**Background**

Workshops and commercial buildings run motors, drives and electronic loads that draw reactive current and harmonics. This heats cables and transformers, and the network operator charges for it. Electrical contractors want a wall-mounted static var generator: a unit wired in parallel with the load that feeds in the current needed to cancel both. Plant rooms are short of floor space, so it hangs on the wall.

**Goals**

- Compensate 50 A a phase continuously on 400 V, 50 Hz, three phases and neutral. Third harmonics add in the neutral, which must carry 150 A.
- Lose no more than 1.2 kW.
- Be read and set from the front with the case shut.
- Be opened, and have its wearing parts changed, on the wall with hand tools.

**Constraints**

- Volume: 1,200 a year.
- Size: at most 620 wide, 650 high and 210 mm deep.
- Mass: at most 31 kg, as competing units.
- Mounting: M8 wall bolts; two people hang it.
- Cables arrive from above: 16 or 25 mm² for mains and earth, with ring lugs for M6. Signals come from current transformers with 5 A secondaries and an RS-485 plant bus.
- Indoor air up to 40 °C.
- Supply: prospective fault current 10 kA, impulse 4 kV.
- Protection IP20; at least 5.5 mm of air from live to earthed metal.
- Inside voltage below 60 V within ten minutes of isolation.
- A 5 g knock in transport must bend nothing.
- The maker builds power electronics and has its own sheet-metal shop. Blanks over 300 mm long don't fit its tumbler, so their edges are broken by hand. Its moulds open in a straight pull, without slides.

## Design

### What 50 A and a 150 A neutral ask for

The rating is √3 × 400 V × 50 A = 35 kVA. I choose a three-level bridge switching at 20 kHz, with a DC link of 780 V in two halves. Each half sees 390 V, which suits 450 V capacitors.

I estimate the loss at 1.0 kW: 3 × 200 W in the bridge modules, 250 W in the chokes and 150 W elsewhere. The pieces' volumes put the unit at 35.2 kg before leads and small board parts, so a 5 g knock is at least 35.2 × 9.81 × 5 = 1.7 kN.

### Four choices that fix the layout

| Choice | Taken | Rejected, at the brief's limits |
|---|---|---|
| Cooling | Three 120 mm fans | No fans: at about 5 W/m²K and 40 K rise, 600 W needs 3 m² of fins; the sink that fits has 0.56 m² |
| Chokes | Above the heat sink | Beside it: a column of 110 mm chokes makes the unit 556 + 110 = 666 wide, over 620 |
| Neutral | Returned to the middle of the DC link | Its own bridge leg: 150 A of choke means about three more 110 mm rings. A second row makes the case 700 high, over 650 |
| Capacitors | Behind the power board, in the fans' air | In front of it: they fit a 210 mm depth, but lose the airflow that their ripple current needs |

### A duct behind, boards in front

A duct plate and a filter plate, both 86 mm from the wall, part the case. Behind them, air rises through fins and capacitors, then chokes, then the top vents. The duct plate's sloping skirt gathers the fans' air back to 114 mm from the wall. The fan frames reach 129 mm, so a 15 mm strip is left for the boards.

With an estimated 280 m³/h (0.078 m³/s), the air warms by 1000 / (0.078 × 1.13 × 1007) = 11 K.

The heat sink is 256 × 176 × 80 with 24 upright fins: 24 × 2 × 66 × 176 mm² = 0.56 m². For a 40 K rise it needs 600 / (0.56 × 40) = 27 W/m²K, which is to be tested.

Twenty 1000 µF cans give 10 mF a half. Their free ends stand in a moulded holder, staked with silicone.

### Chokes that breathe and stay put

Each bridge choke has 48 turns on a 102 × 57 × 33 powder core, for 0.35 mH. Ripple is 390 / (4 × 0.35 mH × 20 kHz) = 14 A, a fifth of the 71 A peak. Grid chokes of 0.06 mH sit above, offset by half a pitch from the larger rings.

Spoked cups centre each winding by its eye, 7.5 mm off the chassis, with air on both faces. A foam ring, squeezed from 6 to 4 mm, takes up the scatter in winding height.

### Live copper and signal cables

Choke leads leave the duct through slots open at the duct plate's top edge, so the plate comes out without cutting a lead. Signal cables cross this row on an earthed tray, 9.6 mm clear of the live screw heads.

The mains enters on five 16 × 2 bars, two of them neutral. Density is 50 / 32 = 1.6 A/mm² in a phase and 75 / 32 = 2.3 in each neutral bar. A 34 × 2 link joins the neutral to the power board at 150 / 68 = 2.2. Slotted holes in bars and link absorb the scatter between plates.

The terminal block sits in a 45 mm recess in the top. Its front slots let cables out, and a clear hood covers the studs.

### Hanging and opening

The chassis carries the weight on two wall flanges, with M8 bolts 518 across and 512 upright. The upper holes are keyholes, 23 mm opening to a 9 mm slot, so the unit hangs before the lower bolts go in. Of the equipment, the cover carries only the touch screen. Eight side screws free it, and it draws about 200 mm forward on its cable loops. The fan plate then drops out with all three fans after one plug and four screws.

### Pieces, materials and processes

| Pieces | Material | Process | What it asks |
|---|---|---|---|
| Cover, wall flanges | Steel DC01, 1.2 and 1.5 mm | Laser, bend, powder coat | Bend reliefs, masked earth points |
| Chassis, duct, filter and control plates, rail, tray, core clips, screen frame | Galvanised DX51D, 1.5 mm | Laser; bend where folded | One bend radius; bare joints that conduct to earth |
| Top and fan plates | Same | Turret punch, bend | One 5 × 36 slot tool, 3 mm webs |
| Bars, neutral link | Copper ETP | Laser, tumble, tin; bars bent | 2 mm bend radius |
| Terminal block, end caps, choke cups, capacitor holder | PA6-GF30 V0 | Injection moulding | Draft, even walls, straight pull |
| Terminal hood | PC V0 | Injection moulding | Open front leans 3° where the mould halves shut |
| Heat sink | Aluminium 6063-T6 | Extrude, saw, mill, tap | Tapered fins, blind threads |
| Choke cores | Iron-silicon powder | Press, coat | Rounded edges |
| Windings | Copper | Wind, braze leads, varnish | Open eye |
| Common-mode core | Nanocrystalline ribbon | Wind, coat | Even build |
| Boards | FR4 | Etch, place, solder | Heavy copper on the power and filter boards |
| Choke pads, gasket, insulating sheet, labels | Foam, PC, polyester | Steel-rule die | Webs of at least 3 mm |

### Bought parts

Bought: three 150 A T-type modules, capacitors, four 10 W bleed resistors, three 80 A semiconductor fuses, fans, an 8-inch touch screen, a 24 V supply, board terminals, plugs, lugs, clips and fasteners.

### Order of assembly

1. Weld nuts and stud into the cover, coat it, and fit the screen.
2. Screw the wall flanges and chokes to the chassis.
3. Build the duct plate with rail, insulating sheet, sink, power board and capacitor holder. Screw it in and lay the choke leads into their slots.
4. Build the filter plate on the bench. Wire the 24 V supply before the control board covers it, then screw the plate in.
5. Add the fan plate, then the top plate with its bars and hood already screwed on.
6. Bolt fuses, lugs and link; fit the tray and signal cables.
7. Earth and plug in the cover, close it, test and label.

### Check against the brief

| Target | Verdict |
|---|---|
| 50 A a phase, 150 A neutral | To be tested. Each can carries an estimated 5.2 A on third harmonic, above its 3 to 3.5 A rating at 105 °C; it relies on cool inlet air. The order asks for a can whose maker allows 5.2 A at the temperature measured in the bank with 40 °C air at the inlet, even if it is dearer |
| Loss 1.2 kW | To be tested; estimate 1.0 kW |
| Read and set from the front | Met, by the touch screen |
| Opened and serviced on the wall | Met for cover and fans, missed for the capacitors: they also age, but are soldered in, so the whole duct plate must come out for them. The spare is a complete duct plate with sink, power board and cans, exchanged on the wall; it costs more than cans alone, and the buyer has still to be asked whether that will do. The control board must come off before its plate, as it covers the plate's screws |
| 620 × 650 × 210 mm | Met: 556 × 590 × 190.25 with the badge |
| 31 kg | Missed: 35.2 kg, before leads and small board parts. Two M6 lifting nuts in the top allow a hoist. The cover must change from steel to aluminium: 0.48 m² × 1.2 mm × (7.85 − 2.70) g/cm³ = 3.0 kg less. That leaves 32.2 kg, so the top, fan, filter and control plates must change too: 445 cm³ × 5.15 g/cm³ = 2.3 kg less, so 29.9 kg. Leads and small board parts may then weigh 1.1 kg at most. The stiffness of all five, the cover's weld fasteners and the plates' earth joints must be worked out afresh, and the unit weighed, as thicker sheet would save less |
| M8 bolts, hung by two people | Bolts met: the 9 mm holes and slots take M8. Hanging by two people isn't shown at 35.2 kg, over the 31 kg limit; the lighter cover and plates must come first |
| Cables from above | The five terminal studs and the signal plugs face up; the earth stud points sideways in the open recess. To be tested with 25 mm² cable, whose bend behind the cover's lip is tight |
| 40 °C air | To be tested |
| 10 kA, 4 kV | To be tested |
| IP20 | To be tested; vents are 5 mm wide, cable slots at most 11.6 |
| 5.5 mm live to earth | To be tested, as the board copper must be measured. Elsewhere 6 round the capacitors, 6.5 at the top plate's window and 9.6 at the tray |
| Below 60 V in ten minutes | To be tested. Calculated with two 33 kΩ bleed resistors across each half: 16.5 kΩ × 10 mF × ln(390/30) = 7.1 min, and 8.9 with capacitors 20% and resistors 5% high. Each 33 kΩ resistor runs at 390² / 33,000 = 4.6 W. A 5 W part would have almost nothing in hand, and one that burns out doubles its half's time to 14 min; so they are 10 W parts, on beads that hold them 5 mm off the power board |
| 5 g knock | To be tested. The duct plate's load of about 8 kg becomes 390 N; estimated stress 60 MPa. The chassis back, a flat 1.5 mm sheet, carries all six chokes and has no sum yet: it must be worked out before release, and stiffened if it would bend |
| 1,200 a year | Processes suit the volume. Breaking the long blanks' edges by hand is not costed |
| Straight-pull moulds | Met: pockets and cores all open along the pull, with 0.75 to 2° of draft on tall walls and ribs and 3° at open ends |

The model that follows doesn't have the lighter cover and plates yet. They hold up its release, and so do the missing sum for the chassis back and the temperature in the capacitor bank, which must be measured before the cans are ordered.

design.py (build123d, millimetres) builds the pieces and their assembly, and ends with product, the parts list, where each made piece names the folder of its shop programs. Its other words: bodies: what moves as one, the first standing still; joins: how the copies of a body hold; joints: a tree, each at 0 in the pose drawn; order: each copy with the way it comes from, and how far; show: about six seconds of the product at work; stands: false if it is held, hung or bolted down; mounted: what a wall, door or bench holds; in_place: wound, tied or threaded where it sits; yearly: how many are made in a year; spec: the ratings, loads, sizes and flows of such a product; tools: tool points with their payload; harnesses: wires and cables with their ends, holds and runs, cut to length. Part 1 of 3:

FILE: design.py
"""Wall-mounted active power filter / static var generator: 400 V, 50 A, three phases and neutral.

Current: stud, bar through the EMC core, fuse, relay, grid choke, filter capacitor, bridge choke, Hall sensor,
T-type leg, split DC link.
Air: fan plate, fans, heat sink and capacitors, chokes, top plate.
The chassis hangs on its own wall flanges; the cover draws off forward, and the fan plate then drops out with its fans.
Wiring: the choke leads come out of the duct through grommets; the signal cables cross them on an earthed tray.
"""
from math import radians, tan

from build123d import *

# Places are (x, z) on the wall; a depth is measured from the wall toward the viewer.

T, BEND_R, PLAY = 1.5, 1.5, 0.2  # all steel sheet but the cover
KNEE = T + BEND_R

# Cover and wall flanges
WIDTH, HEIGHT, DEPTH, COVER_T = 480, 590, 190, 1.2
BEVEL, BEVEL_ANGLE, COVER_LIP, WALL_FLANGE = 40, 30, 35, 38
BOLT_X, BOLT_D = (WIDTH + WALL_FLANGE) / 2, 9  # M8 wall bolts
KEYHOLE_Z, KEYHOLE_D, KEYHOLE_DROP, LOWER_BOLT_Z = 541, 23, 14, 43
FLANGE_LEG, FLANGE_SCREWS = 24, [(14, z) for z in (60, 215, 370, 525)]  # depth, z
COVER_SCREW_END, COVER_SCREW_DEPTHS = 17, (16, 112)
COVER_SCREWS = [(depth, z) for z in (COVER_SCREW_END, HEIGHT - COVER_SCREW_END) for depth in COVER_SCREW_DEPTHS]
LABEL_T = 0.25
BADGE, BADGE_AT = (76, 38), (-124, 538)
WARNING, WARNING_AT = (92, 184), (115, 463)  # depth, z
RATING, RATING_AT, SERIAL_AT = (76, 43), (126, 95), (126, 51)  # depth, z

# Touch screen
SCREEN_Z, WINDOW, GLASS, GLASS_T = 254, (206, 152), (156, 114), 2
BEZEL, BEZEL_T, SCREEN_CASE, SCREEN_T = (222, 168), 8, (204, 150), 28
GASKET_T, GASKET_SET = 3, 2  # free and squeezed
BUSH_H, BUSH_GRID = GASKET_SET + BEZEL_T, (242, 120)
PORT, PORT_AT = (7, 21, 12), (SCREEN_CASE[0] / 2, 40, -20)  # its five-way 3.81 socket

# Chassis and end plates
RECESS, EAR_END = 45, 8
FAN_RECESS = 28
FLOOR_Z, ROOF_Z = FAN_RECESS + T, HEIGHT - RECESS - T
EAR_X, EARTH_DEPTH = WIDTH / 2 - COVER_T - PLAY, 50
CHASSIS_X, CHASSIS_DEPTH, BACK, FLANGE, LIP = 233, 160, 1.5, 20, 10
EAR_DEPTH, LIP_X = 150, 185
SIDE_CUTS = [(101, 200), (230, 527)]  # from z to z; their edges seat the duct and filter plates
END_SCREWS = [(s * (CHASSIS_X - 12), -depth) for s in (-1, 1) for depth in (32, 140)]
LIFTING_NUTS = [(s * (CHASSIS_X - 11), -76) for s in (-1, 1)]  # for M6 eye bolts, over the centre of mass
VENT, VENT_PITCH = (5, 36), (8, 39)
OUTLETS = [((0, -29), 53, 1), ((-104, -68), 27, 1)]  # middle, columns, rows; over the duct only
FAN, FAN_T, FAN_HOLES, FAN_DEPTH, FAN_XS = 120, 38, 105, 69, (-145, 0, 145)
FAN_HUB, FAN_SPIDER = 52, 4
INLETS = [((x, -FAN_DEPTH + row * VENT_PITCH[1]), columns, 1) for x in FAN_XS for row, columns in ((-1, 11), (0, 14), (1, 11))]

# Duct plate, filter plate above it, heat sink and bridge
DUCT, DUCT_SPAN, FILTER_SPAN, SKIRT, TAB = 86, (99, 346), (346.5, 538), 28, 14
PLATE_X = CHASSIS_X - 2 * T - KNEE
DUCT_SCREW_DEPTH, DUCT_SCREW_ZS = DUCT - 10, (135, 310, 382, 493)  # two for each plate
RAIL_Z, RAIL_XS, RAIL_L, RAIL_H = 318, (-218, -122, -38, 46, 221), 454, 30
INSULATOR_T, GROMMET_HOLE, GROMMET_D, GROMMET_Z, LEAD_SLOT = 0.5, 10, 14, 337, 8
SINK_X, SINK_Z, SINK_W, SINK_L, SINK_H, SINK_BASE = -92, 218, 256, 176, 80, 14
FINS, FIN_PITCH, FIN_ROOT, FIN_TIP = 24, 10.9, 4, 2.8
SINK_SCREWS, TAP_DEPTH, DRILL_DEPTH = [(x, z) for x in (-121, 121, 42, -42) for z in (-76, 76)], 10, 11.5
SENSOR_AT, SENSOR_T, SENSOR_L, SENSOR_H = (SINK_X + SINK_SCREWS[-1][0], SINK_Z + SINK_SCREWS[-1][1]), 0.8, 17, 2.6
MODULE, MODULE_H, MODULE_FOOT, MODULE_GRID = (62, 122), 17, 4, (50, 110)  # 17 mm module, Econo 3 housing
PIN_PITCH, SIDE_ROW, END_ROW = 3.81, 29.2, 59  # its solder pins stand in the frame
POWER_PINS = {"DC+": [(-k * PIN_PITCH, -END_ROW) for k in (1.5, 2.5, 3.5)],
              "MID": [(-SIDE_ROW, -k * PIN_PITCH) for k in range(8, 12)],
              "DC-": [(k * PIN_PITCH, -END_ROW) for k in (1.5, 2.5, 3.5)],
              "AC": [(SIDE_ROW, k * PIN_PITCH) for k in range(8, 12)]}
SWITCHES = [(hand, k * PIN_PITCH) for k in (-4, 4) for hand in (1, -1)]  # side, and middle of each switch's pins
GATE_PINS = [(hand * SIDE_ROW, v + hand * k * PIN_PITCH) for hand, v in SWITCHES for k in (-2, -1, 2)]  # gate, emitter, collector
MODULE_PINS = sum(POWER_PINS.values(), GATE_PINS)
LEG_XS = [SINK_X + 84 * k for k in (-1, 0, 1)]
MODULE_SCREWS = [(x + i * MODULE_GRID[0] / 2, SINK_Z + k * MODULE_GRID[1] / 2)
                 for x in LEG_XS for i in (-1, 1) for k in (-1, 1)]

# DC link: ten cans a half share 41 A at 50 A of fifth harmonic, 52 A at 50 A of third. 6 of air parts the halves.
CAN_D, CAN_L, CAN_PINS, CAN_PITCH, HALF_PITCH = 36, 80, [(-5, 0), (5, 0)], (39, 38), 81  # snap-in cans, 35 +1 over the sleeve
BANK_X, BANK_Z = 132, 207
BANK = [(half * HALF_PITCH + i * CAN_PITCH[0], k * CAN_PITCH[1]) for half in (-0.5, 0.5) for i in (-0.5, 0.5) for k in range(-2, 3)]
BANK_W, BANK_L = (2 * reach for reach in BANK[-1])  # between the outer cans' centres
HOLDER, HOLDER_FOOT, HOLDER_DRAFT = (166, 200, 55), 12, 1.25
HOLDER_HOLES = [(s * (HOLDER[0] + HOLDER_FOOT) / 2, k * CAN_PITCH[1]) for s in (-1, 1) for k in (-0.5, 1.5)]
CANS, HOLDER_SCREWS = ([(BANK_X + u, BANK_Z + v) for u, v in places] for places in (BANK, HOLDER_HOLES))

# Bleed resistors, two across each half, below the modules: body, height of the beads, leads
BLEED, BLEED_LIFT, BLEED_PINS = (48, 10, 9), 5, [(-28, 0), (28, 0)]
BLEEDS = [(x, z) for x in (-134, -50) for z in (116, 138)]

# Chokes: core outside, inside and height, winding build outside, inside and on the faces, turns
BRIDGE = {"od": 102, "id": 57, "h": 33, "build": (4, 6.5, 5.5), "turns": 48}  # 0.35 mH at 50 A
GRID = {"od": 62, "id": 33, "h": 25, "build": (3.5, 5, 4.5), "turns": 20}  # 0.06 mH at 50 A
BRIDGE_CHOKES = [(x, 402) for x in (-130, -5, 120)]
GRID_CHOKES = [(x, 484) for x in (-68, 57, 182)]
LEAD_GAP, LEAD_ANGLE, LEAD_SPREAD, LEAD_D = 2, -90, 12, 6.5  # 10 mm2 silicone leads
BRAZE_DEPTH, TURN_DEPTH = 20, 65  # where they start, and turn to their grommets
CROSS_DEPTH, CROSS_ZS = 54, (GROMMET_Z, 348)  # where they cross behind the rail
PILLAR_H, PILLARS = 70, [(x, 420) for x, _ in GRID_CHOKES]  # standoffs that hold the long leads off the hot chokes
P_CLIP_T, P_CLIP_W, P_CLIP_EYE = 1.2, 9, (11, 4.5)
WALL, DRAFT, SHUT_OFF = 2.5, 0.75, 3  # mouldings; open ends lean by SHUT_OFF, where the cavity shuts on the core
ROOT_R = WALL / 2
SEAT_CUP, EYE_PLAY = 14.5, 0.5  # the front cup's floor ends level with its standoff
CUP_D, SPOKES, SPOKE_W, SPOKE_RIB = 20, 6, 8, 5
PAD_W, PAD_T, PAD_SET = 12, 6, 4  # the foam ring takes up the winding's scatter

# Terminal block: L1, L2, L3, N, N. A straight lug ends inside its pocket, and its cable clears the lip at 4 diameters.
BLOCK_X, BLOCK_DEPTH, WAYS, WAY_PITCH = 105, 87, 5, 26
BLOCK_D, BLOCK_H, BARRIER, CAP_W, CAP_NOTCH = 70, 36, 3, 12, 10
BLOCK_W = WAYS * WAY_PITCH + BARRIER
BLOCK_FLOOR, BLOCK_SCREW_X = 15, BLOCK_W / 2 + 7.5
NOSE, CABLE_SLOT = 18, 11  # the front wall's slots take 25 mm2 cable and no finger
BAR_W, BAR_T, BAR_SCREW_Y, STUD_Y = 16, 2, 25, 13
GUARD_T, GUARD_FOOT, GUARD_OPEN = 3, 14, 8.5  # clear cover
GUARD_X, GUARD_REAR = BLOCK_W / 2 + CAP_W + 0.5 + GUARD_T, BLOCK_D / 2 + 0.5
GUARD_SCREWS = [(s * (GUARD_X + GUARD_FOOT / 2), -6) for s in (-1, 1)]
WAY_XS = [BLOCK_X + (k - (WAYS - 1) / 2) * WAY_PITCH for k in range(WAYS)]
EMC_EYE, EMC_BUILD, EMC_H, EMC_SCREW_X = (135, 17), 10, 13, 89  # common-mode core round all five bars

# Boards: left, bottom, right, top
BOARD, BOARD_T, POST, POST_H = DUCT + MODULE_H, 2, 13, 10
POST_PINS = [(u, v) for u in (-5, 0, 5) for v in (-5, 0, 5) if u or v]
FINE_HOLE, HEAVY_HOLE, PIN_PLAY = 1.4, 2, 0.4
BOARD_FACE = BOARD + BOARD_T
POST_TOP = BOARD_FACE + POST_H
BAR_DEPTH = POST_TOP + BAR_T / 2
POWER_BOARD, FILTER_BOARD = (-225, 100, 227, 326), (-73, 350, 226, 527)
POWER_HOLES = [(-218, 112), (221, 112), (-134, 185), (-50, 185), *HOLDER_SCREWS, *((x, RAIL_Z) for x in RAIL_XS)]
FLOAT_HOLE, ACCESS_HOLE = 5, 12.5  # the modules place the power board, and are bolted down through it
CREEP_SLOT, CREEP_AT = (8, 2), (10.3, 8)  # under each gate supply, for 8 of creepage
CREEP_SLOTS = [(x + hand * CREEP_AT[0], SINK_Z + v + hand * CREEP_AT[1]) for x in LEG_XS for hand, v in SWITCHES]
FILTER_HOLES = [(x, 358) for x in (-66, 16, 101, 220)] + [(x, 482) for x in (-66, 8, 134)] + [(218, 519)]
RELAY_XS, BAR_Z, FUSE_PITCH, FUSE_TAG = (-6, 79, 164), 518, 63.5, 1.5  # BS 88-4 tags
LEAD_REACH = 27  # from a post to its grommet
LEAD_Z = GROMMET_Z + LEAD_REACH
LEG_POSTS = [(x + 32, GROMMET_Z - LEAD_REACH) for x in LEG_XS]
BRIDGE_POSTS, FILTER_POSTS, RELAY_POSTS = ([(x - off, LEAD_Z) for x in RELAY_XS] for off in (39, 21, 0))
LINK_X, LINK_W, LINK_SPAN = 193.5, 34, 50  # 150 A of neutral current, two terminals at each end
LINK_POSTS = [(LINK_X + s * LINK_W / 4, z) for z in (LEAD_Z - LINK_SPAN, LEAD_Z) for s in (-1, 1)]
BAR_POSTS = [(x, BAR_Z) for x in WAY_XS]
FUSE_POSTS = [(x, BAR_Z - FUSE_PITCH) for x in WAY_XS[:3]]
LEAD_POSTS = LEG_POSTS + BRIDGE_POSTS + FILTER_POSTS + RELAY_POSTS
POWER_POSTS, INPUT_POSTS = LEG_POSTS + LINK_POSTS[:2], LINK_POSTS[2:] + LEAD_POSTS[3:] + BAR_POSTS
LEAD_WAYS = [1 if post in LEG_POSTS else -1 for post in LEAD_POSTS]  # up or down from the post
GROMMETS = [(x, GROMMET_Z) for x, _ in LEAD_POSTS]

CONTROL_X, CONTROL_Z, HAT_W, HAT_L, HAT_H, HAT_FOOT = -149, 455, 106, 160, 36, 17
HAT_SCREWS = [(x, z) for x in (-62, 62) for z in (-60, 60)]
SUPPLY, SUPPLY_Z, SUPPLY_LIFT, SUPPLY_SCREWS = (97, 129, 30), 445, 1, (-32.5, 44.5)  # holes in its side
SUPPLY_X = CONTROL_X - HAT_W / 2 + T + SUPPLY[0] / 2
SUPPLY_PITCH, SUPPLY_ROW, SUPPLY_SEAT = 9.5, (9.5, 5.5 - SUPPLY[1] / 2), 12  # its barrier strip, with M4 screws
SUPPLY_WAYS = {name: SUPPLY_ROW[0] + k * SUPPLY_PITCH for k, name in enumerate(("+V2", "+V", "-V", "-V2", "PE", "N", "L"), -3)}
CONTROL_BOARD, CONTROL_T = (-65, -83, 65, 84), 1.6
CONTROL_HOLES = [(x, z) for x in (-40, 40) for z in (-55, 62)]
CONTROL = DUCT + HAT_H + 10
CONTROL_FACE = CONTROL + CONTROL_T
SIGNAL_PITCH, SIGNAL_H, SIGNAL_Z = 5.08, 12, CONTROL_BOARD[3] - 7
CT_X, CT_WAYS, CT_LOCK, BUS_X, BUS_WAYS = -14, 6, 5, 24, 3  # screw flanges lock the transformers' plug

# Harness sockets; those of the control board are measured from its origin
LEG_SOCKETS = [(x - 14, SINK_Z + 86) for x in LEG_XS]
LINK_SOCKET, SENSE_SOCKET, MAINS_SOCKET = (80, 314), (-42, 511), (-36, 478)
SOCKETS = {"leg 1": (-42, -72), "leg 2": (-10, -72), "leg 3": (22, -72), "link": (52, -72), "sense": (56, 32), "screen": (57, -46),
           "supply": (-57, 45), "sink": (-58, -56), "fan 1": (-58, -40), "fan 2": (-58, -24), "fan 3": (-58, -8)}

# Ring lugs M5: palm thickness, reach to the barrel's root, barrel length, diameter and bore, and its angle
LUG_T, SMALL_LUG_T = 1.5, 0.8
CHOKE_LUG = {"t": LUG_T, "reach": 10, "l": 9, "d": 7, "bore": 5, "angle": 45}  # it points at the grommet
BOND_LUG = {"t": LUG_T, "reach": 8, "l": 8, "d": 7, "bore": 5, "angle": 0}
SUPPLY_LUG = {"t": SMALL_LUG_T, "reach": 7, "l": 5, "d": 3.6, "bore": 2, "angle": 0}

# Earth points, one for each lead. The chassis has a nut, as a stud would stand in the duct plate's way.
BOND_AT, WELD_STUD_AT, WELD_FLANGE = (145, 215), (185, 300), 1  # depth, z on the chassis; x, z on the cover
SUPPLY_STUDS = [(-84, 360), (-192, 360)]  # the supply's earth and its 0 V

# Cable tray: ribbons lie in its lower lane, round cables in the upper one
TRAY, TRAY_H, TRAY_POSTS = (-232, 317, 70, 356), 45, [(x, GROMMET_Z) for x in (-206, -110, 9)]
TRAY_FACE = DUCT + TRAY_H + T
RIBBON_Z, LANE_Z, TIE_HOLE, TIE_REACH = 325, 351, 4.5, 7
SIGNAL_TIES, SENSOR_TIES = ([(x, LANE_Z) for x in xs] for xs in ((-44, -4, 42), (-143, -175)))
FAN_TIE = (-222, GROMMET_Z)
STRIP_X, STRIP_L = 38, 56  # edging where the screen's cable leaves the tray
RIBBON_CLIPS, RIBBON_EYE = [(LEG_SOCKETS[0][0], RIBBON_Z, -90), (-143, RIBBON_Z, 0), (-60, RIBBON_Z, 0)], 2.5  # x, z, turn
RIBBON_H, RIBBON_LOOP = 11.5, 18  # where a ribbon leaves its plug, and how far it stands out before it turns

# Cable clips and tie mounts
CLIP_BASE, CLIP_EYE, CLIP_BORE, MOUNT_H = 19, 4.5, 6, 4.5
MOUNT_DEPTH, MOUNT_XS, MOUNT_ZS, FAN_LEAD_X = 148, [x + 5 for x in FAN_XS], (88, 215), 42  # fan leads and their feed
HAT_CLIP_DEPTH, HAT_CLIP_Z, COVER_CLIP = 106, 440, (153, 215)  # supply leads, screen cable

# Standard parts, by thread size
PAN_HEAD = {3: (5.6, 2.4), 3.5: (6.6, 2.9), 4: (8, 3.1), 5: (9.5, 3.7), 6: (12, 4.6)}
CLINCH = {4: (5.4, 7.9, 2), 5: (6.4, 8.7, 2), 6: (8.7, 11, 4)}  # shank, body, height
STANDOFF = {3: 4.2, 4: 7.1, 5: 7.1}
NUT = {5: (8, 6.2), 6: (10, 5.2)}  # across flats, height; M5 has a nylon insert
CONICAL = {4: (4.3, 9, 1), 5: (5.3, 11, 1.2), 6: (6.4, 14, 1.5)}  # DIN 6796: bore, outside, thickness
SERRATED = {4: (4.3, 8, 0.5), 5: (5.3, 10, 0.6)}  # DIN 6798

UP = (Align.CENTER, Align.CENTER, Align.MIN)
DOWN = (Align.CENTER, Align.CENTER, Align.MAX)
FLIP = Rot(0, 180, 0)


def wall(x, z, depth, turn=0):
    """A place whose z axis points away from the wall."""
    return Location((x, -depth, z), (90, 0, turn))


def side(x, depth, z):
    """A place on a side, its z axis pointing outward."""
    return Plane((x, -depth, z), x_dir=(0, 1, 0), z_dir=(x, 0, 0)).location


def case_line(inset, start):
    """Sides, bevels and front in plan, inset from the cover's outside, from the depth start."""
    x = WIDTH / 2 - inset
    heel = DEPTH - BEVEL * tan(radians(BEVEL_ANGLE)) - inset * tan(radians(45 - BEVEL_ANGLE / 2))
    toe = WIDTH / 2 - BEVEL - inset * tan(radians(BEVEL_ANGLE / 2))
    right = [(toe, inset - DEPTH), (x, -heel), (x, -start)]
    return [(-x, y) for x, y in reversed(right)] + right


def folded(plane, middle, start, end, t=T, r=BEND_R):
    """Bent sheet: its middle line in a plane, drawn from start to end along the plane's normal."""
    here, *points = map(Vector, middle)
    with BuildPart() as sheet:
        with BuildSketch(plane.offset(start)):
            with BuildLine():
                for corner, after in zip(points, points[1:]):
                    way_in, way_out = (corner - here).normalized(), (after - corner).normalized()
                    setback = (r + t / 2) * tan(radians(way_in.get_angle(way_out) / 2))
                    leg = Line(here, corner - way_in * setback)
                    here = corner + way_out * setback
                    TangentArc(leg @ 1, here, tangent=way_in)
                Line(here, points[-1])
            trace(line_width=t)
        extrude(amount=end - start, dir=plane.z_dir)
    return sheet.part


def spread(places, pattern):
    return [(x + u, z + v) for x, z in places for u, v in pattern]


def corners(left, bottom, right, top):
    return [(left, bottom), (right, bottom), (right, top), (left, top)]


# ---------------------------------------------------------------- sheet metal

def make_cover():
    t, relief = COVER_T, 2 * COVER_T + 1
    lip_x = WIDTH / 2 - BEVEL - KNEE
    front, top = t / 2 - DEPTH, HEIGHT - t / 2
    with BuildPart() as lip:
        with BuildSketch(Plane.XY.offset(HEIGHT - t)):
            Polygon(*case_line(t + 2 * PLAY, DEPTH - COVER_LIP), align=None)
            with Locations((0, -DEPTH)):
                Rectangle(WIDTH, 2 * relief, mode=Mode.SUBTRACT)
        extrude(amount=t)
        add(folded(Plane.YZ, [(front, HEIGHT - 10), (front, top), (front + 10, top)], -lip_x, lip_x, t, t))
    with BuildPart() as cover:
        add(folded(Plane.XY, case_line(t / 2, T + 2 * PLAY), 0, HEIGHT, t, t))
        with BuildSketch(Plane.XZ):
            with Locations((0, 0), (0, HEIGHT)):  # bend reliefs
                Rectangle(2 * (lip_x + t), 2 * relief)
            with Locations((0, SCREEN_Z)):
                RectangleRounded(*WINDOW, 1)
        extrude(amount=DEPTH, mode=Mode.SUBTRACT)
        with Locations([side(WIDTH / 2, *at) for at in COVER_SCREWS]):
            Hole(6.5 / 2)
        add(lip.part)
        mirror(lip.part, Plane.XY.offset(HEIGHT / 2))  # lower lip
    return cover.part


def make_right_wall_flange():
    """An angle whose leg is screwed to the chassis, inside the cover."""
    x, edge = CHASSIS_X + T / 2, WIDTH / 2 + WALL_FLANGE
    with BuildSketch() as keyhole:
        Circle(KEYHOLE_D / 2)
        with Locations((0, KEYHOLE_DROP / 2)):
            SlotCenterToCenter(KEYHOLE_DROP, BOLT_D, rotation=90)
        fillet([v for v in keyhole.vertices() if 1 < v.Y < KEYHOLE_D / 2], 4)
    with BuildPart() as flange:
        with BuildSketch(Plane.XZ) as face:
            Polygon(*corners(WIDTH / 2 - T, 0, edge, HEIGHT), align=None)
            fillet(face.vertices().group_by(Axis.X)[-1], 4)
            with Locations((BOLT_X, KEYHOLE_Z)):
                add(keyhole.sketch, mode=Mode.SUBTRACT)
            with Locations((BOLT_X, LOWER_BOLT_Z)):
                Circle(BOLT_D / 2, mode=Mode.SUBTRACT)
        extrude(amount=T)
        add(folded(Plane.XY, [(x, -FLANGE_LEG), (x, -T / 2), (WIDTH / 2, -T / 2)], FLOOR_Z + KNEE, ROOF_Z - KNEE))
        with Locations([side(CHASSIS_X + T, *at) for at in FLANGE_SCREWS]):
            Hole(4.5 / 2)
    return flange.part


def make_left_wall_flange():
    return mirror(make_right_wall_flange(), Plane.YZ)


def make_chassis():
    x, back = CHASSIS_X - T / 2, -BACK - T / 2
    with BuildPart() as chassis:
        add(folded(Plane.XY, [(-x, -CHASSIS_DEPTH), (-x, back), (x, back), (x, -CHASSIS_DEPTH)],
                   FLOOR_Z + KNEE, ROOF_Z - KNEE))
        for s in (-1, 1):
            for z in (FLOOR_Z + T / 2, ROOF_Z - T / 2):
                add(folded(Plane.XZ, [(s * x, HEIGHT / 2), (s * x, z), (s * (CHASSIS_X - FLANGE), z)],
                           FLANGE, CHASSIS_DEPTH))
        with BuildSketch(Plane.YZ):
            for low, high in SIDE_CUTS:
                with Locations((-CHASSIS_DEPTH, (low + high) / 2)):
                    RectangleRounded(2 * (CHASSIS_DEPTH - DUCT), high - low, 3)
            with Locations([(-depth, z) for depth, z in FLANGE_SCREWS]):
                Circle(CLINCH[4][0] / 2)
        extrude(amount=CHASSIS_X, both=True, mode=Mode.SUBTRACT)
        with Locations(END_SCREWS):
            Cylinder(CLINCH[4][0] / 2, HEIGHT, align=UP, mode=Mode.SUBTRACT)
        with Locations([(*at, ROOF_Z) for at in LIFTING_NUTS]):
            Hole(CLINCH[6][0] / 2, depth=T)
        with Locations([side(CHASSIS_X, DUCT_SCREW_DEPTH, z) for z in DUCT_SCREW_ZS]):
            Hole(4.5 / 2)
        with Locations(side(CHASSIS_X, *BOND_AT)):
            Hole(CLINCH[5][0] / 2, depth=T)
        with Locations([wall(*at, BACK) for at in BRIDGE_CHOKES + GRID_CHOKES + PILLARS]):
            Hole(STANDOFF[5] / 2)
    return chassis.part


def end_plate(vents, recess):
    """Closes one end of the case. Its ears take the cover screws; z = 0 is its inner face."""
    x, rear, front = EAR_X - T / 2, BACK + T + 0.5, DEPTH - COVER_T - 0.5
    slots = [Pos(middle) * at for middle, *count in vents for at in GridLocations(*VENT_PITCH, *count)]
    with BuildPart() as plate:
        with BuildSketch():
            Polygon(*case_line(COVER_T + PLAY + KNEE, rear + KNEE), align=None)
            with Locations((0, -DEPTH)):
                Rectangle(WIDTH, 2 * (DEPTH - front + KNEE), mode=Mode.SUBTRACT)
            with Locations(slots):
                SlotOverall(VENT[1], VENT[0], rotation=90, mode=Mode.SUBTRACT)
        extrude(amount=T)
        for s, y in ((-1, T / 2 - front), (1, -rear - T / 2)):
            add(folded(Plane.XZ, [(s * x, T + recess - EAR_END), (s * x, T / 2), (s * (x - 6), T / 2)], rear + KNEE, EAR_DEPTH))
            add(folded(Plane.YZ, [(y, -LIP), (y, T / 2), (y - s * 6, T / 2)], -LIP_X, LIP_X))
        with Locations([side(EAR_X, depth, T + recess - COVER_SCREW_END) for depth in COVER_SCREW_DEPTHS]):
            Hole(CLINCH[5][0] / 2)
        with Locations(END_SCREWS):
            Hole(4.8 / 2)
    return plate.part


def make_top_plate():
    with BuildPart() as plate:
        add(end_plate(OUTLETS, RECESS))
        with BuildSketch():
            with Locations((BLOCK_X, -BAR_DEPTH)):
                Rectangle(BLOCK_W, BAR_T + 16)  # 6.5 of air round the bars
                with GridLocations(2 * EMC_SCREW_X, 0, 2, 1):
                    Circle(4.8 / 2)
            with Locations((BLOCK_X, -BLOCK_DEPTH)), Locations((-BLOCK_SCREW_X, 0), (BLOCK_SCREW_X, 0), *GUARD_SCREWS):
                Circle(CLINCH[4][0] / 2)
            with Locations(LIFTING_NUTS):
                Circle(7 / 2)
            for x, ways, lock in ((CT_X, CT_WAYS, CT_LOCK), (BUS_X, BUS_WAYS, 0)):
                with Locations((CONTROL_X + x, -CONTROL_FACE - SIGNAL_H / 2)):
                    Rectangle(round(ways * SIGNAL_PITCH) + 2 * lock + 5, SIGNAL_H + 3)
        extrude(amount=T, mode=Mode.SUBTRACT)
        with Locations(side(-EAR_X, EARTH_DEPTH, T + RECESS - COVER_SCREW_END)):
            Hole(6 / 2, depth=T)
    return plate.part


def make_fan_plate():
    with BuildPart() as plate:
        add(end_plate(INLETS, FAN_RECESS))
        with Locations([(x, -FAN_DEPTH) for x in FAN_XS]), GridLocations(FAN_HOLES, FAN_HOLES, 2, 2):
            Hole(CLINCH[4][0] / 2)
    return plate.part


def deck(profile, low, high):
    """Parts the air duct from the boards. Four tabs lie on the chassis, and two flanges take its screws at low and high."""
    x, end, relief = CHASSIS_X - 1.5 * T - PLAY, 13, 3
    with BuildPart() as plate:
        add(folded(Plane.YZ, profile, -PLATE_X, PLATE_X))
        add(folded(Plane.XZ, [(-x, T - FLANGE), (-x, T / 2), (x, T / 2), (x, T - FLANGE)], -high - end, end - low))
        with Locations((0, (low + high) / 2)), GridLocations(0, high - low + 2 * (end + relief) + TAB, 1, 2):
            Box(2 * (CHASSIS_X + KNEE), TAB, T, align=UP)
        with BuildSketch(Plane.YZ), Locations([(z, DUCT_SCREW_DEPTH - DUCT) for z in (low, high)]):
            Circle(CLINCH[4][0] / 2)
        extrude(amount=CHASSIS_X, both=True, mode=Mode.SUBTRACT)
    return plate.part


def make_duct_plate():
    """Carries the bridge. Its skirt leads the fans' air into the fins; the choke leads are laid into its open slots."""
    bottom, top = DUCT_SPAN
    with BuildPart() as plate:
        add(deck([(bottom - SKIRT, SKIRT + T / 2), (bottom, T / 2), (top, T / 2)], *DUCT_SCREW_ZS[:2]))
        with BuildSketch():
            with Locations([(leg, SINK_Z) for leg in LEG_XS]):
                RectangleRounded(MODULE[0] + 6, MODULE[1] + 6, 3)
            with Locations((BANK_X, BANK_Z)):  # 6 of air round the cans
                RectangleRounded(BANK_W + CAN_D + 12, BANK_L + CAN_D + 12, CAN_D / 2 + 6)
            with Locations(HOLDER_SCREWS):
                Circle(9, mode=Mode.SUBTRACT)
            with Locations(GROMMETS):
                Rectangle(LEAD_SLOT, GROMMET_D, align=(Align.CENTER, Align.MIN))
            for d, places in ((STANDOFF[4], POWER_HOLES), (STANDOFF[5], TRAY_POSTS), (GROMMET_HOLE, GROMMETS),
                              (5.5, spread([(SINK_X, SINK_Z)], SINK_SCREWS))):
                with Locations(places):
                    Circle(d / 2)
        extrude(amount=T, mode=Mode.SUBTRACT)
    return plate.part


def make_filter_plate():
    """Carries the filter board and the control plate, and lifts off the chokes. Its lower lip turns away from their leads."""
    bottom, top = FILTER_SPAN[0] + T / 2, FILTER_SPAN[1] - T / 2
    with BuildPart() as plate:
        add(deck([(bottom, LIP), (bottom, T / 2), (FILTER_SPAN[1] - KNEE, T / 2)], *DUCT_SCREW_ZS[2:]))
        add(folded(Plane.YZ, [(top - LIP, T / 2), (top, T / 2), (top, -LIP)], -LIP_X, LIP_X))
        with Locations(FILTER_HOLES):
            Hole(STANDOFF[4] / 2)
        with Locations((CONTROL_X, CONTROL_Z)), Locations(HAT_SCREWS):
            Hole(CLINCH[4][0] / 2)
        with Locations(SUPPLY_STUDS):
            Hole(5 / 2)
    return plate.part


def make_cable_tray():
    """Keeps the signal cables off the choke leads and their lugs, and screens them. Each tie goes through a hole and round the edge."""
    with BuildPart() as tray:
        with BuildSketch() as blank:
            Polygon(*corners(*TRAY), align=None)
            fillet(blank.vertices(), 4)
        extrude(amount=T)
        with Locations(spread(SIGNAL_TIES + SENSOR_TIES, [(0, -TIE_REACH)])):
            Hole(TIE_HOLE / 2)
        with Locations(TRAY_POSTS):
            Hole(5.8 / 2)
    return tray.part


def make_duct_rail():
    """An angle behind the duct plate; it carries the heat sink's weight to the sides."""
    y = (FLANGE - T) / 2
    with BuildPart() as rail:
        add(folded(Plane.YZ, [(-FLANGE / 2, -T / 2), (y, -T / 2), (y, -RAIL_H)], -RAIL_L / 2, RAIL_L / 2))
        with Locations([(x, 0) for x in RAIL_XS]):
            Hole(4.5 / 2)
    return rail.part


def make_control_plate():
    x = (HAT_W - T) / 2
    half = [(x, HAT_H - T / 2), (x, T / 2), (HAT_W / 2 + HAT_FOOT, T / 2)]
    with BuildPart() as plate:
        add(folded(Plane.XZ, [(-u, v) for u, v in reversed(half)] + half, -HAT_L / 2, HAT_L / 2))
        with Locations(HAT_SCREWS):
            Hole(4.5 / 2)
        with Locations(CONTROL_HOLES):
            Hole(STANDOFF[3] / 2)
        with Locations([side(-HAT_W / 2, CONTROL_Z - SUPPLY_Z - v, SUPPLY_LIFT + SUPPLY[2] / 2) for v in SUPPLY_SCREWS]):
            Hole(3.4 / 2, depth=T)
        with BuildSketch(), Locations((SUPPLY_X - CONTROL_X, SUPPLY_Z - CONTROL_Z)), Locations(SUPPLY_ROW):
            SlotOverall(len(SUPPLY_WAYS) * SUPPLY_PITCH, SUPPLY_PITCH)  # lets a driver reach the supply's terminals
        extrude(amount=HAT_H, mode=Mode.SUBTRACT)
    return plate.part


def make_core_clip():
    """Holds one end of the EMC core under the top plate; its screw is at the origin."""
    tip, under = EMC_EYE[0] / 2 + 1 - EMC_SCREW_X, -EMC_H - T / 2
    web = tip + EMC_BUILD + T / 2
    with BuildPart() as clip:
        add(folded(Plane.XZ, [(8, -T / 2), (web, -T / 2), (web, under), (tip, under)], -8, 8))
        Hole(CLINCH[4][0] / 2)
    return clip.part


def make_screen_frame():
    with BuildPart() as frame:
        with BuildSketch():
            RectangleRounded(BUSH_GRID[0] + 16, BEZEL[1] + 12, 4)
            RectangleRounded(SCREEN_CASE[0] + 1, SCREEN_CASE[1] + 1, 2, mode=Mode.SUBTRACT)
        extrude(amount=T)
        with GridLocations(*BUSH_GRID, 2, 2):
            Hole(5 / 2)
    return frame.part


def make_terminal_bar():
    """The pad lies on the block's floor and carries the M6 stud; the leg is bolted to the filter board."""
    leg = BLOCK_DEPTH - BAR_DEPTH
    drop = ROOF_Z + T + BLOCK_FLOOR - BAR_Z
    with BuildPart() as bar:
        add(folded(Plane.YZ, [(BAR_SCREW_Y + 5.5, BAR_T / 2), (leg, BAR_T / 2), (leg, -drop - POST / 2)],
                   -BAR_W / 2, BAR_W / 2, BAR_T, BAR_T))
        for y, d in ((STUD_Y, 6), (BAR_SCREW_Y, 3.9)):
            with Locations((0, y)):
                Hole(d / 2)
        with BuildSketch(Plane.XZ), Locations((0, -drop)):  # the slot takes up the scatter of the case
            SlotOverall(7.5, 6, rotation=90)
        extrude(amount=BLOCK_D, mode=Mode.SUBTRACT)
    return bar.part


def make_neutral_link():
    with BuildPart() as link:
        with BuildSketch():
            RectangleRounded(LINK_W, LINK_SPAN + 18, 3)
        extrude(amount=BAR_T)
        with BuildSketch(), GridLocations(LINK_W / 2, LINK_SPAN, 2, 2):  # the slots take up the scatter of the two plates
            SlotOverall(7.5, 6, rotation=90)
        extrude(amount=BAR_T, mode=Mode.SUBTRACT)
    return link.part


# ---------------------------------------------------------------- film and foam

def make_insulating_sheet():
    with BuildPart() as sheet:
        with BuildSketch():
            Polygon(*corners(-PLATE_X, DUCT_SPAN[0] + KNEE, PLATE_X + 1, POWER_BOARD[3] + 2), align=None)
            with Locations([(x, SINK_Z) for x in LEG_XS]):
                Rectangle(MODULE[0] + 3, MODULE[1] + 3, mode=Mode.SUBTRACT)
            with Locations((BANK_X, BANK_Z)):
                RectangleRounded(BANK_W + CAN_D + 3, BANK_L + CAN_D + 3, CAN_D / 2, mode=Mode.SUBTRACT)
            for d, places in ((STANDOFF[4] + 0.4, POWER_HOLES), (12, spread([(SINK_X, SINK_Z)], SINK_SCREWS))):
                with Locations(places):
                    Circle(d / 2, mode=Mode.SUBTRACT)
        extrude(amount=INSULATOR_T)
    return sheet.part


def make_screen_gasket():
    with BuildPart() as gasket:
        with BuildSketch():
            RectangleRounded(*BEZEL, 3)
            RectangleRounded(WINDOW[0] + 2, WINDOW[1] + 2, 1, mode=Mode.SUBTRACT)
        extrude(amount=GASKET_T)
    return gasket.part


def label(size, radius):
    with BuildPart() as film:
        with BuildSketch():
            RectangleRounded(*size, radius)
        extrude(amount=LABEL_T)
    return film.part


def make_badge():
    return label(BADGE, 3)


def make_warning_label():
    return label(WARNING, 1)


def make_rating_label():
    return label(RATING, 1)


# ---------------------------------------------------------------- heat sink, capacitor holder and chokes

def sink_section(skim=0):
    """Corners of the extruded comb, with skim left on the module face."""
    points = [(SINK_W / 2, -SINK_BASE), (SINK_W / 2, skim), (-SINK_W / 2, skim), (-SINK_W / 2, -SINK_BASE)]
    for k in range(FINS):
        x = (k - (FINS - 1) / 2) * FIN_PITCH
        points += [(x - FIN_ROOT / 2, -SINK_BASE), (x - FIN_TIP / 2, -SINK_H),
                   (x + FIN_TIP / 2, -SINK_H), (x + FIN_ROOT / 2, -SINK_BASE)]
    return points


SINK_TAPS = SINK_SCREWS + [(x - SINK_X, z - SINK_Z) for x, z in MODULE_SCREWS]


def make_heat_sink():
    with BuildPart() as sink:
        with BuildSketch(Plane.XZ):
            Polygon(*sink_section(), align=None)
        extrude(amount=SINK_L / 2, both=True)
        with Locations(SINK_TAPS):  # M5
            CounterBoreHole(4.2 / 2, 5 / 2, TAP_DEPTH, depth=DRILL_DEPTH)
    return sink.part


def holder_block(across, high):
    """The holder's whole length, with drafted sides and leaning ends."""
    with BuildPart() as block:
        Box(across, HOLDER[1], high, align=UP)
        draft(block.faces().filter_by(Axis.X), Plane.XY, HOLDER_DRAFT)
        draft(block.faces().filter_by(Axis.Y), Plane.XY, SHUT_OFF)
    return block.part


def make_capacitor_holder():
    """A bridge behind the duct plate. The cans' free ends are staked in its holes with silicone."""
    width, _, height = HOLDER
    with BuildPart() as holder:
        add([holder_block(width + 2 * HOLDER_FOOT, WALL), holder_block(width, height)])
        add(holder_block(width - 2 * WALL, height - WALL), mode=Mode.SUBTRACT)
        bends = holder.edges().filter_by(Axis.Y).filter_by_position(Axis.X, -width / 2, width / 2)
        heels, roots, coves, shoulders = bends.group_by(Axis.Z)
        fillet(roots + coves, ROOT_R)
        fillet(heels + shoulders, ROOT_R + WALL)
        with Locations(BANK):
            Hole(CAN_D / 2 + PLAY)
        with Locations(HOLDER_HOLES):
            Hole(FLOAT_HOLE / 2)
    return holder.part


def make_emc_core():
    with BuildPart() as oval:
        with BuildSketch():
            SlotOverall(*(size + 2 * EMC_BUILD for size in EMC_EYE))
            SlotOverall(*EMC_EYE, mode=Mode.SUBTRACT)
        extrude(amount=-EMC_H)
    return oval.part


def ring(outer, inner, height, radius):
    with BuildPart() as part:
        with BuildSketch(Plane.XZ), Locations(((outer + inner) / 4, 0)):
            RectangleRounded((outer - inner) / 2, height, radius)
        revolve(axis=Axis.Z)
    return part.part


def wound_size(choke):
    outside, inside, face = choke["build"]
    return choke["od"] + 2 * outside, choke["id"] - 2 * inside, choke["h"] + 2 * face


def core(choke):
    return ring(choke["od"], choke["id"], choke["h"], 2)


def winding(choke):
    with BuildPart() as coil:
        add(ring(*wound_size(choke), 6))
        add(core(choke), mode=Mode.SUBTRACT)
        with PolarLocations(choke["od"] / 2, 1, LEAD_ANGLE):  # gap between the first and the last turn
            Box(20, LEAD_GAP, LEAD_GAP, mode=Mode.SUBTRACT)
    return coil.part


def choke_seat(choke):
    """A cup with ribbed spokes: it centres the winding by its eye, 7.5 off the chassis, and lets air reach faces and eye."""
    outer, eye, _ = wound_size(choke)
    hub, outward = CUP_D / 2, (Align.MIN, Align.CENTER)
    with BuildPart() as seat:
        with BuildSketch(), PolarLocations(0, SPOKES, 90):
            Rectangle(outer / 2, SPOKE_W, align=outward)
        extrude(amount=WALL)
        with BuildSketch(), PolarLocations(hub - 2, SPOKES, 90):
            Rectangle(outer / 2 - hub, WALL, align=outward)
        extrude(amount=-SPOKE_RIB, taper=2)
        with BuildSketch(), PolarLocations(hub - WALL, SPOKES, 90):
            Rectangle(eye / 2 - EYE_PLAY - hub + WALL, WALL, align=outward)
        extrude(amount=SEAT_CUP, taper=DRAFT)
        with BuildSketch():
            Circle(hub)
        extrude(amount=SEAT_CUP + WALL, taper=DRAFT)
        with BuildSketch():
            Circle(hub - WALL)
        extrude(amount=SEAT_CUP, taper=DRAFT, mode=Mode.SUBTRACT)
        fillet(seat.edges().filter_by(GeomType.CIRCLE).filter_by(lambda e: e.is_closed and e.center().Z > WALL), 1)
        Hole(STANDOFF[5] / 2 + PLAY)
    return seat.part


def pad_size(choke):
    mean = (choke["od"] + choke["id"]) / 2
    return mean + PAD_W, mean - PAD_W


def choke_pad(choke):
    outer, inner = pad_size(choke)
    return make_sleeve(inner, outer, PAD_T)


def make_bridge_core():
    return core(BRIDGE)


def make_bridge_winding():
    return winding(BRIDGE)


def make_bridge_choke_cup():
    return choke_seat(BRIDGE)


def make_bridge_choke_pad():
    return choke_pad(BRIDGE)


def make_grid_core():
    return core(GRID)


def make_grid_winding():
    return winding(GRID)


def make_grid_choke_cup():
    return choke_seat(GRID)


def make_grid_choke_pad():
    return choke_pad(GRID)


# ---------------------------------------------------------------- terminal block

def make_terminal_block():
    floor, ways = Plane.XY.offset(BLOCK_FLOOR), [x - BLOCK_X for x in WAY_XS]
    pocket, pockets = (WAY_PITCH - BARRIER, BLOCK_D + NOSE - 2 * BARRIER), [(x, -NOSE / 2) for x in ways]
    with BuildPart() as block:
        with BuildSketch(), Locations((0, -NOSE / 2)):
            Rectangle(BLOCK_W, BLOCK_D + NOSE)
        extrude(amount=BLOCK_H, taper=DRAFT)
        with BuildSketch(floor), Locations(pockets):
            RectangleRounded(*pocket, 1.5)
        extrude(amount=BLOCK_H, taper=-DRAFT, mode=Mode.SUBTRACT)
        fillet(block.edges(Select.LAST).group_by(Axis.Z)[0], ROOT_R)
        with BuildSketch(floor), Locations([(x, -BLOCK_D / 2 - NOSE) for x in ways]):
            Rectangle(CABLE_SLOT, 3 * BARRIER)
        extrude(amount=BLOCK_H, taper=-DRAFT, mode=Mode.SUBTRACT)
        with BuildSketch(), Locations(pockets):  # cored from below
            RectangleRounded(*pocket, 1.5)
        extrude(amount=BLOCK_FLOOR - WALL, taper=DRAFT, mode=Mode.SUBTRACT)
        fillet(block.edges(Select.LAST).group_by(Axis.Z)[-1], 0.7)
        with BuildSketch(floor), Locations([(x, BAR_SCREW_Y) for x in ways]):  # screw bosses
            Circle(3.8)
        extrude(amount=-9, taper=DRAFT)
        with BuildSketch():  # feet under the end caps
            Rectangle(BLOCK_W + 2 * CAP_W, CAP_NOTCH - 2 * PLAY)
            Rectangle(BLOCK_W - BARRIER, BLOCK_D, mode=Mode.SUBTRACT)
        extrude(amount=WALL, taper=DRAFT)
        with BuildSketch():
            with Locations([(x, BLOCK_DEPTH - BAR_DEPTH + 1) for x in ways]):
                Rectangle(BAR_W + 2 * PLAY, 2 * BAR_T + 2 * PLAY)
            with Locations([(x, BAR_SCREW_Y) for x in ways]):
                Circle(2.8 / 2)
            with GridLocations(2 * BLOCK_SCREW_X, 0, 2, 1):
                Circle(4.5 / 2)
        extrude(amount=BLOCK_FLOOR, mode=Mode.SUBTRACT)
    return block.part


def make_terminal_end_cap():
    tower = (BLOCK_D - CAP_NOTCH) / 2
    with BuildPart() as cap:
        with BuildSketch():
            RectangleRounded(CAP_W, BLOCK_D, 1.5)
        extrude(amount=BLOCK_H, taper=DRAFT)
        with BuildSketch(Plane.XY.offset(2 * WALL)), Locations((BARRIER, 0)):  # well for the screw
            RectangleRounded(CAP_W, CAP_NOTCH, 2)
        extrude(amount=BLOCK_H, taper=-DRAFT, mode=Mode.SUBTRACT)
        with BuildSketch(), GridLocations(0, tower + CAP_NOTCH, 1, 2):  # cored from below
            RectangleRounded(CAP_W - 2 * WALL, tower - 2 * WALL, 1.5)
        extrude(amount=BLOCK_H - WALL, taper=DRAFT, mode=Mode.SUBTRACT)
        fillet(cap.edges(Select.LAST).group_by(Axis.Z)[-1], 0.7)
        Box(CAP_W, CAP_NOTCH, WALL, align=UP, mode=Mode.SUBTRACT)  # takes the block's foot
        with Locations((BLOCK_SCREW_X - (BLOCK_W + CAP_W) / 2, 0)):
            Hole(4.5 / 2)
    return cap.part


def guard_room():
    with BuildPart() as room:
        with BuildSketch(), Locations((0, GUARD_REAR)):
            RectangleRounded(2 * (GUARD_X - GUARD_T), 2 * BLOCK_D, 2, align=(Align.CENTER, Align.MAX))
        extrude(amount=BLOCK_H + 2 * PLAY, taper=DRAFT)
        fillet(room.edges().group_by(Axis.Z)[-1], 1)
    return room.part


def guard_block():
    """The hood's outside; its open front leans back."""
    front = GUARD_OPEN - BLOCK_D / 2 - NOSE
    with BuildPart() as block:
        with Locations((0, (front + GUARD_REAR + GUARD_T) / 2)):
            Box(2 * GUARD_X, GUARD_REAR + GUARD_T - front, BLOCK_H + 2 * PLAY + GUARD_T, align=UP)
        draft(block.faces().sort_by(Axis.Y)[0], Plane.XY, SHUT_OFF)
        draft(block.faces().filter_by(Axis.X) + block.faces().filter_by(Axis.Y), Plane.XY, DRAFT)
        fillet(block.edges().group_by(Axis.Z)[1], 2)
    return block.part


def make_terminal_cover():
    """A hood over studs and lugs. The cables rise in front of it, out of the block's slots."""
    with BuildPart() as guard:
        add(guard_block())
        fillet(guard.edges().group_by(Axis.Z)[-1], 1)
        with BuildSketch(), Locations([(x - x / abs(x), y) for x, y in GUARD_SCREWS]):
            RectangleRounded(GUARD_FOOT + 2, 2 * GUARD_FOOT, 1.5)
        extrude(amount=GUARD_T, taper=DRAFT)
        add(guard_room(), mode=Mode.SUBTRACT)
        with Locations(GUARD_SCREWS):
            Hole(5 / 2)
    return guard.part


# ---------------------------------------------------------------- bare boards

def bare_board(outline, thickness, holes, slots=()):
    with BuildPart() as board:
        with BuildSketch():
            Polygon(*corners(*outline), align=None)
            for d, places in holes.items():
                with Locations(places):
                    Circle(d / 2, mode=Mode.SUBTRACT)
            for at in slots:
                with Locations(at):
                    SlotOverall(*CREEP_SLOT, rotation=90, mode=Mode.SUBTRACT)
        extrude(amount=thickness)
    return board.part


def make_power_board():
    return bare_board(POWER_BOARD, BOARD_T, {
        FLOAT_HOLE: POWER_HOLES, ACCESS_HOLE: MODULE_SCREWS,
        FINE_HOLE: spread([(x, SINK_Z) for x in LEG_XS], MODULE_PINS) + spread(BLEEDS, BLEED_PINS),
        HEAVY_HOLE: spread(CANS, CAN_PINS) + spread(POWER_POSTS, POST_PINS)}, CREEP_SLOTS)


def make_filter_board():
    return bare_board(FILTER_BOARD, BOARD_T, {4.3: FILTER_HOLES, HEAVY_HOLE: spread(INPUT_POSTS + FUSE_POSTS, POST_PINS)})


def make_control_board():
    return bare_board(CONTROL_BOARD, CONTROL_T, {3.2: CONTROL_HOLES})

# ---------------------------------------------------------------- bought units

def make_touch_screen():
    with BuildPart() as screen:
        for size, thickness in ((BEZEL, BEZEL_T), (SCREEN_CASE, SCREEN_T)):
            with BuildSketch():
                RectangleRounded(*size, 3)
            extrude(amount=-thickness)
        Box(GLASS[0] + 2, GLASS[1] + 2, GLASS_T + 0.5, align=DOWN, mode=Mode.SUBTRACT)
        with Locations(PORT_AT):
            Box(*PORT, align=(Align.MAX, Align.CENTER, Align.CENTER), mode=Mode.SUBTRACT)
    return screen.part


def make_display():
    with BuildPart() as display:
        Box(*GLASS, GLASS_T, align=DOWN)
    return display.part


def make_fan_frame():
    with BuildPart() as frame:
        with BuildSketch():
            RectangleRounded(FAN, FAN, 6)
            Circle(FAN / 2 - 2, mode=Mode.SUBTRACT)
        extrude(amount=FAN_T)
        with BuildSketch(Plane.XY.offset(FAN_T)):
            Circle(FAN_HUB / 2)
            Rectangle(FAN, 5)
            Rectangle(5, FAN)
        extrude(amount=-FAN_SPIDER)
        with Locations((0, 0, FAN_T)):
            Cylinder(6, 26, align=DOWN)
        with GridLocations(FAN_HOLES, FAN_HOLES, 2, 2):
            Hole(4.5 / 2)
    return frame.part


def make_fan_rotor():
    top = FAN_T - FAN_SPIDER - PLAY
    with BuildPart() as blade:
        with BuildSketch(Plane.YZ.offset(FAN_HUB / 2 - 6)), Locations((0, 18)):
            Rectangle(34, 1.6, rotation=-45)
        extrude(amount=35)
    with BuildPart() as rotor:
        with Locations((0, 0, top)):
            Cylinder(FAN_HUB / 2, 30, align=DOWN)
            Hole(6.05, depth=22)
        with PolarLocations(0, 7):
            add(blade.part)
    return rotor.part


def make_igbt_module():
    with BuildPart() as module:
        with BuildSketch():
            RectangleRounded(*MODULE, 3)
        extrude(amount=MODULE_H)
        with Locations((0, 0, MODULE_FOOT)), GridLocations(*MODULE_GRID, 2, 2):
            Box(14, 14, MODULE_H, align=UP, mode=Mode.SUBTRACT)
            Hole(5.5 / 2)
        with Locations((0, 0, MODULE_H)):  # the lid lies below the rim that carries the board
            Box(MODULE[0] - 12, 70, 2.5, align=DOWN, mode=Mode.SUBTRACT)
        with Locations(MODULE_PINS):
            Cylinder((FINE_HOLE - PIN_PLAY) / 2, MODULE_H + BOARD_T + 1.5, align=UP)
    return module.part


def make_dc_capacitor():
    with BuildPart() as can:
        Cylinder(CAN_D / 2, CAN_L, align=DOWN)
        fillet(can.edges().filter_by(GeomType.CIRCLE), 1.5)
        with Locations(CAN_PINS):
            Cylinder((HEAVY_HOLE - PIN_PLAY) / 2, BOARD_T + 2, align=UP)
    return can.part


def make_bleed_resistor():
    """Beads on its leads hold the hot body off the board."""
    middle = BLEED_LIFT + BLEED[2] / 2
    with BuildPart() as resistor:
        with Locations((0, 0, BLEED_LIFT)):
            Box(*BLEED, align=UP)
        with Locations((0, 0, middle)):
            Cylinder((FINE_HOLE - PIN_PLAY) / 2, 2 * BLEED_PINS[1][0], rotation=(0, 90, 0))
        with Locations(BLEED_PINS):
            Cylinder(2, middle + 1, align=UP)
            Cylinder((FINE_HOLE - PIN_PLAY) / 2, BOARD_T + 1.5, align=DOWN)
    return resistor.part


def make_power_supply():
    with BuildPart() as supply:
        Box(*SUPPLY, align=UP)
        with Locations((0, -SUPPLY[1] / 2, SUPPLY[2] - 12)):  # step for the screw terminals
            Box(SUPPLY[0], 26, 12, align=UP, mode=Mode.SUBTRACT)
        with Locations([(x, SUPPLY_ROW[1], SUPPLY_SEAT) for x in SUPPLY_WAYS.values()]):
            Box(SUPPLY_PITCH - 1.2, 12, 12, align=UP, mode=Mode.SUBTRACT)
            Cylinder(4 / 2, 1, align=UP)
            with Locations((0, 0, 1)):
                Cylinder(7 / 2, 3, align=UP)
        with Locations([side(-SUPPLY[0] / 2, -v, SUPPLY[2] / 2) for v in SUPPLY_SCREWS]):
            Hole(3 / 2, depth=6)
    return supply.part


def make_fuse():
    with BuildPart() as fuse:
        Box(12.7, FUSE_PITCH + 13, FUSE_TAG, align=UP)
        Cylinder(9, 46, rotation=(90, 0, 0))
        with GridLocations(0, FUSE_PITCH, 1, 2):
            Hole(5.6 / 2)
    return fuse.part


def make_board_terminal(height):
    with BuildPart() as post:
        Box(POST, POST, height, align=UP)
        Hole(5 / 2)
        with Locations(POST_PINS):
            Cylinder((HEAVY_HOLE - PIN_PLAY) / 2, BOARD_T + 1.5, align=DOWN)
    return post.part


def make_signal_terminal(ways, lock=0):
    with BuildPart() as plug:
        with Locations((0, 10)):
            Box(ways * SIGNAL_PITCH + 2 * lock + 2, 24, SIGNAL_H, align=UP)
        with BuildSketch(Plane.XZ.offset(-22)), Locations((0, 5)), GridLocations(SIGNAL_PITCH, 0, ways, 1):
            Rectangle(3, 4)
        extrude(amount=7, mode=Mode.SUBTRACT)
    return plug.part


def lug_neck(lug):
    """The root of the barrel, on the palm's underside."""
    return Location((0, lug["reach"], 0), (-lug["angle"], 0, 0))


def lug_mouth(lug):
    """The end of the barrel; its z axis is the way the wire leaves."""
    return lug_neck(lug) * Location((0, lug["l"], lug["d"] / 2 - 0.5), (-90, 0, 0))


def make_ring_lug(lug):
    with BuildPart() as terminal:
        with BuildSketch():
            Circle(5.5)
            Rectangle(lug["d"] - 1, lug["reach"] + 1, align=(Align.CENTER, Align.MIN))
        extrude(amount=lug["t"])
        Hole(5.3 / 2)
        with Locations(lug_mouth(lug)):
            Cylinder(lug["d"] / 2, lug["l"], align=DOWN)
            Cylinder(lug["bore"] / 2, lug["l"] - 1, align=DOWN, mode=Mode.SUBTRACT)
    return terminal.part


def make_sink_sensor():
    with BuildPart() as sensor:
        Cylinder(5.8, SENSOR_T, align=UP)
        Hole(5.3 / 2)
        with Locations(Location((0, SENSOR_L, SENSOR_H), (-90, 0, 0))):
            Cylinder(2, SENSOR_L - 5, align=DOWN)
    return sensor.part


def make_grommet():
    with BuildPart() as grommet:
        Cylinder(GROMMET_HOLE / 2, T)
        with Locations((0, 0, T / 2)):
            Cylinder(GROMMET_D / 2, 2, align=UP)
        with Locations((0, 0, -T / 2)):
            Cone(GROMMET_HOLE / 2 - 0.5, GROMMET_HOLE / 2 + 1, 2.5, align=DOWN)
        Hole(6 / 2)
    return grommet.part


def make_cable_clip():
    with BuildPart() as clip:
        Box(CLIP_BASE, CLIP_BASE, 1, align=UP)
        with BuildSketch(Plane.XZ), Locations((0, CLIP_EYE)):
            Circle(CLIP_BORE / 2 + 1.2)
            Circle(CLIP_BORE / 2, mode=Mode.SUBTRACT)
        extrude(amount=3, both=True)
    return clip.part


def make_lead_clip():
    reach, radius = P_CLIP_EYE
    with BuildPart() as clip:
        with BuildSketch(Plane.XZ):
            Polygon(*corners(-P_CLIP_W / 2, 0, reach, P_CLIP_T), align=None)
            with Locations(P_CLIP_EYE):
                Circle(radius)
                Circle(LEAD_D / 2, mode=Mode.SUBTRACT)
        extrude(amount=P_CLIP_W / 2, both=True)
        Hole(5.3 / 2)
    return clip.part


def make_edge_strip():
    with BuildPart() as strip:
        with BuildSketch(Plane.YZ) as section:
            with Locations((1.5, 0)):
                Rectangle(5, T + 2)
            Rectangle(5, T, align=(Align.MIN, Align.CENTER), mode=Mode.SUBTRACT)
            fillet(section.vertices().group_by(Axis.X)[0], 1)
            chamfer(section.vertices().group_by(Axis.X)[-1].sort_by(Axis.Y)[1:3], 0.6)
        extrude(amount=STRIP_L / 2, both=True)
    return strip.part


def make_tie_mount():
    with BuildPart() as mount:
        Box(8, 8, MOUNT_H, align=UP)
        Box(8, 4.5, MOUNT_H - 1.5, align=UP, mode=Mode.SUBTRACT)
        Box(CLIP_BASE, CLIP_BASE, 1, align=UP)
    return mount.part


def make_ribbon_clip():
    with BuildPart() as clip:
        Box(12, 16, 1, align=UP)
        Box(6, 16, 2 * RIBBON_EYE, align=UP)
        with Locations((0, 0, RIBBON_EYE)):
            Box(6, 13.4, 1.2, mode=Mode.SUBTRACT)
    return clip.part
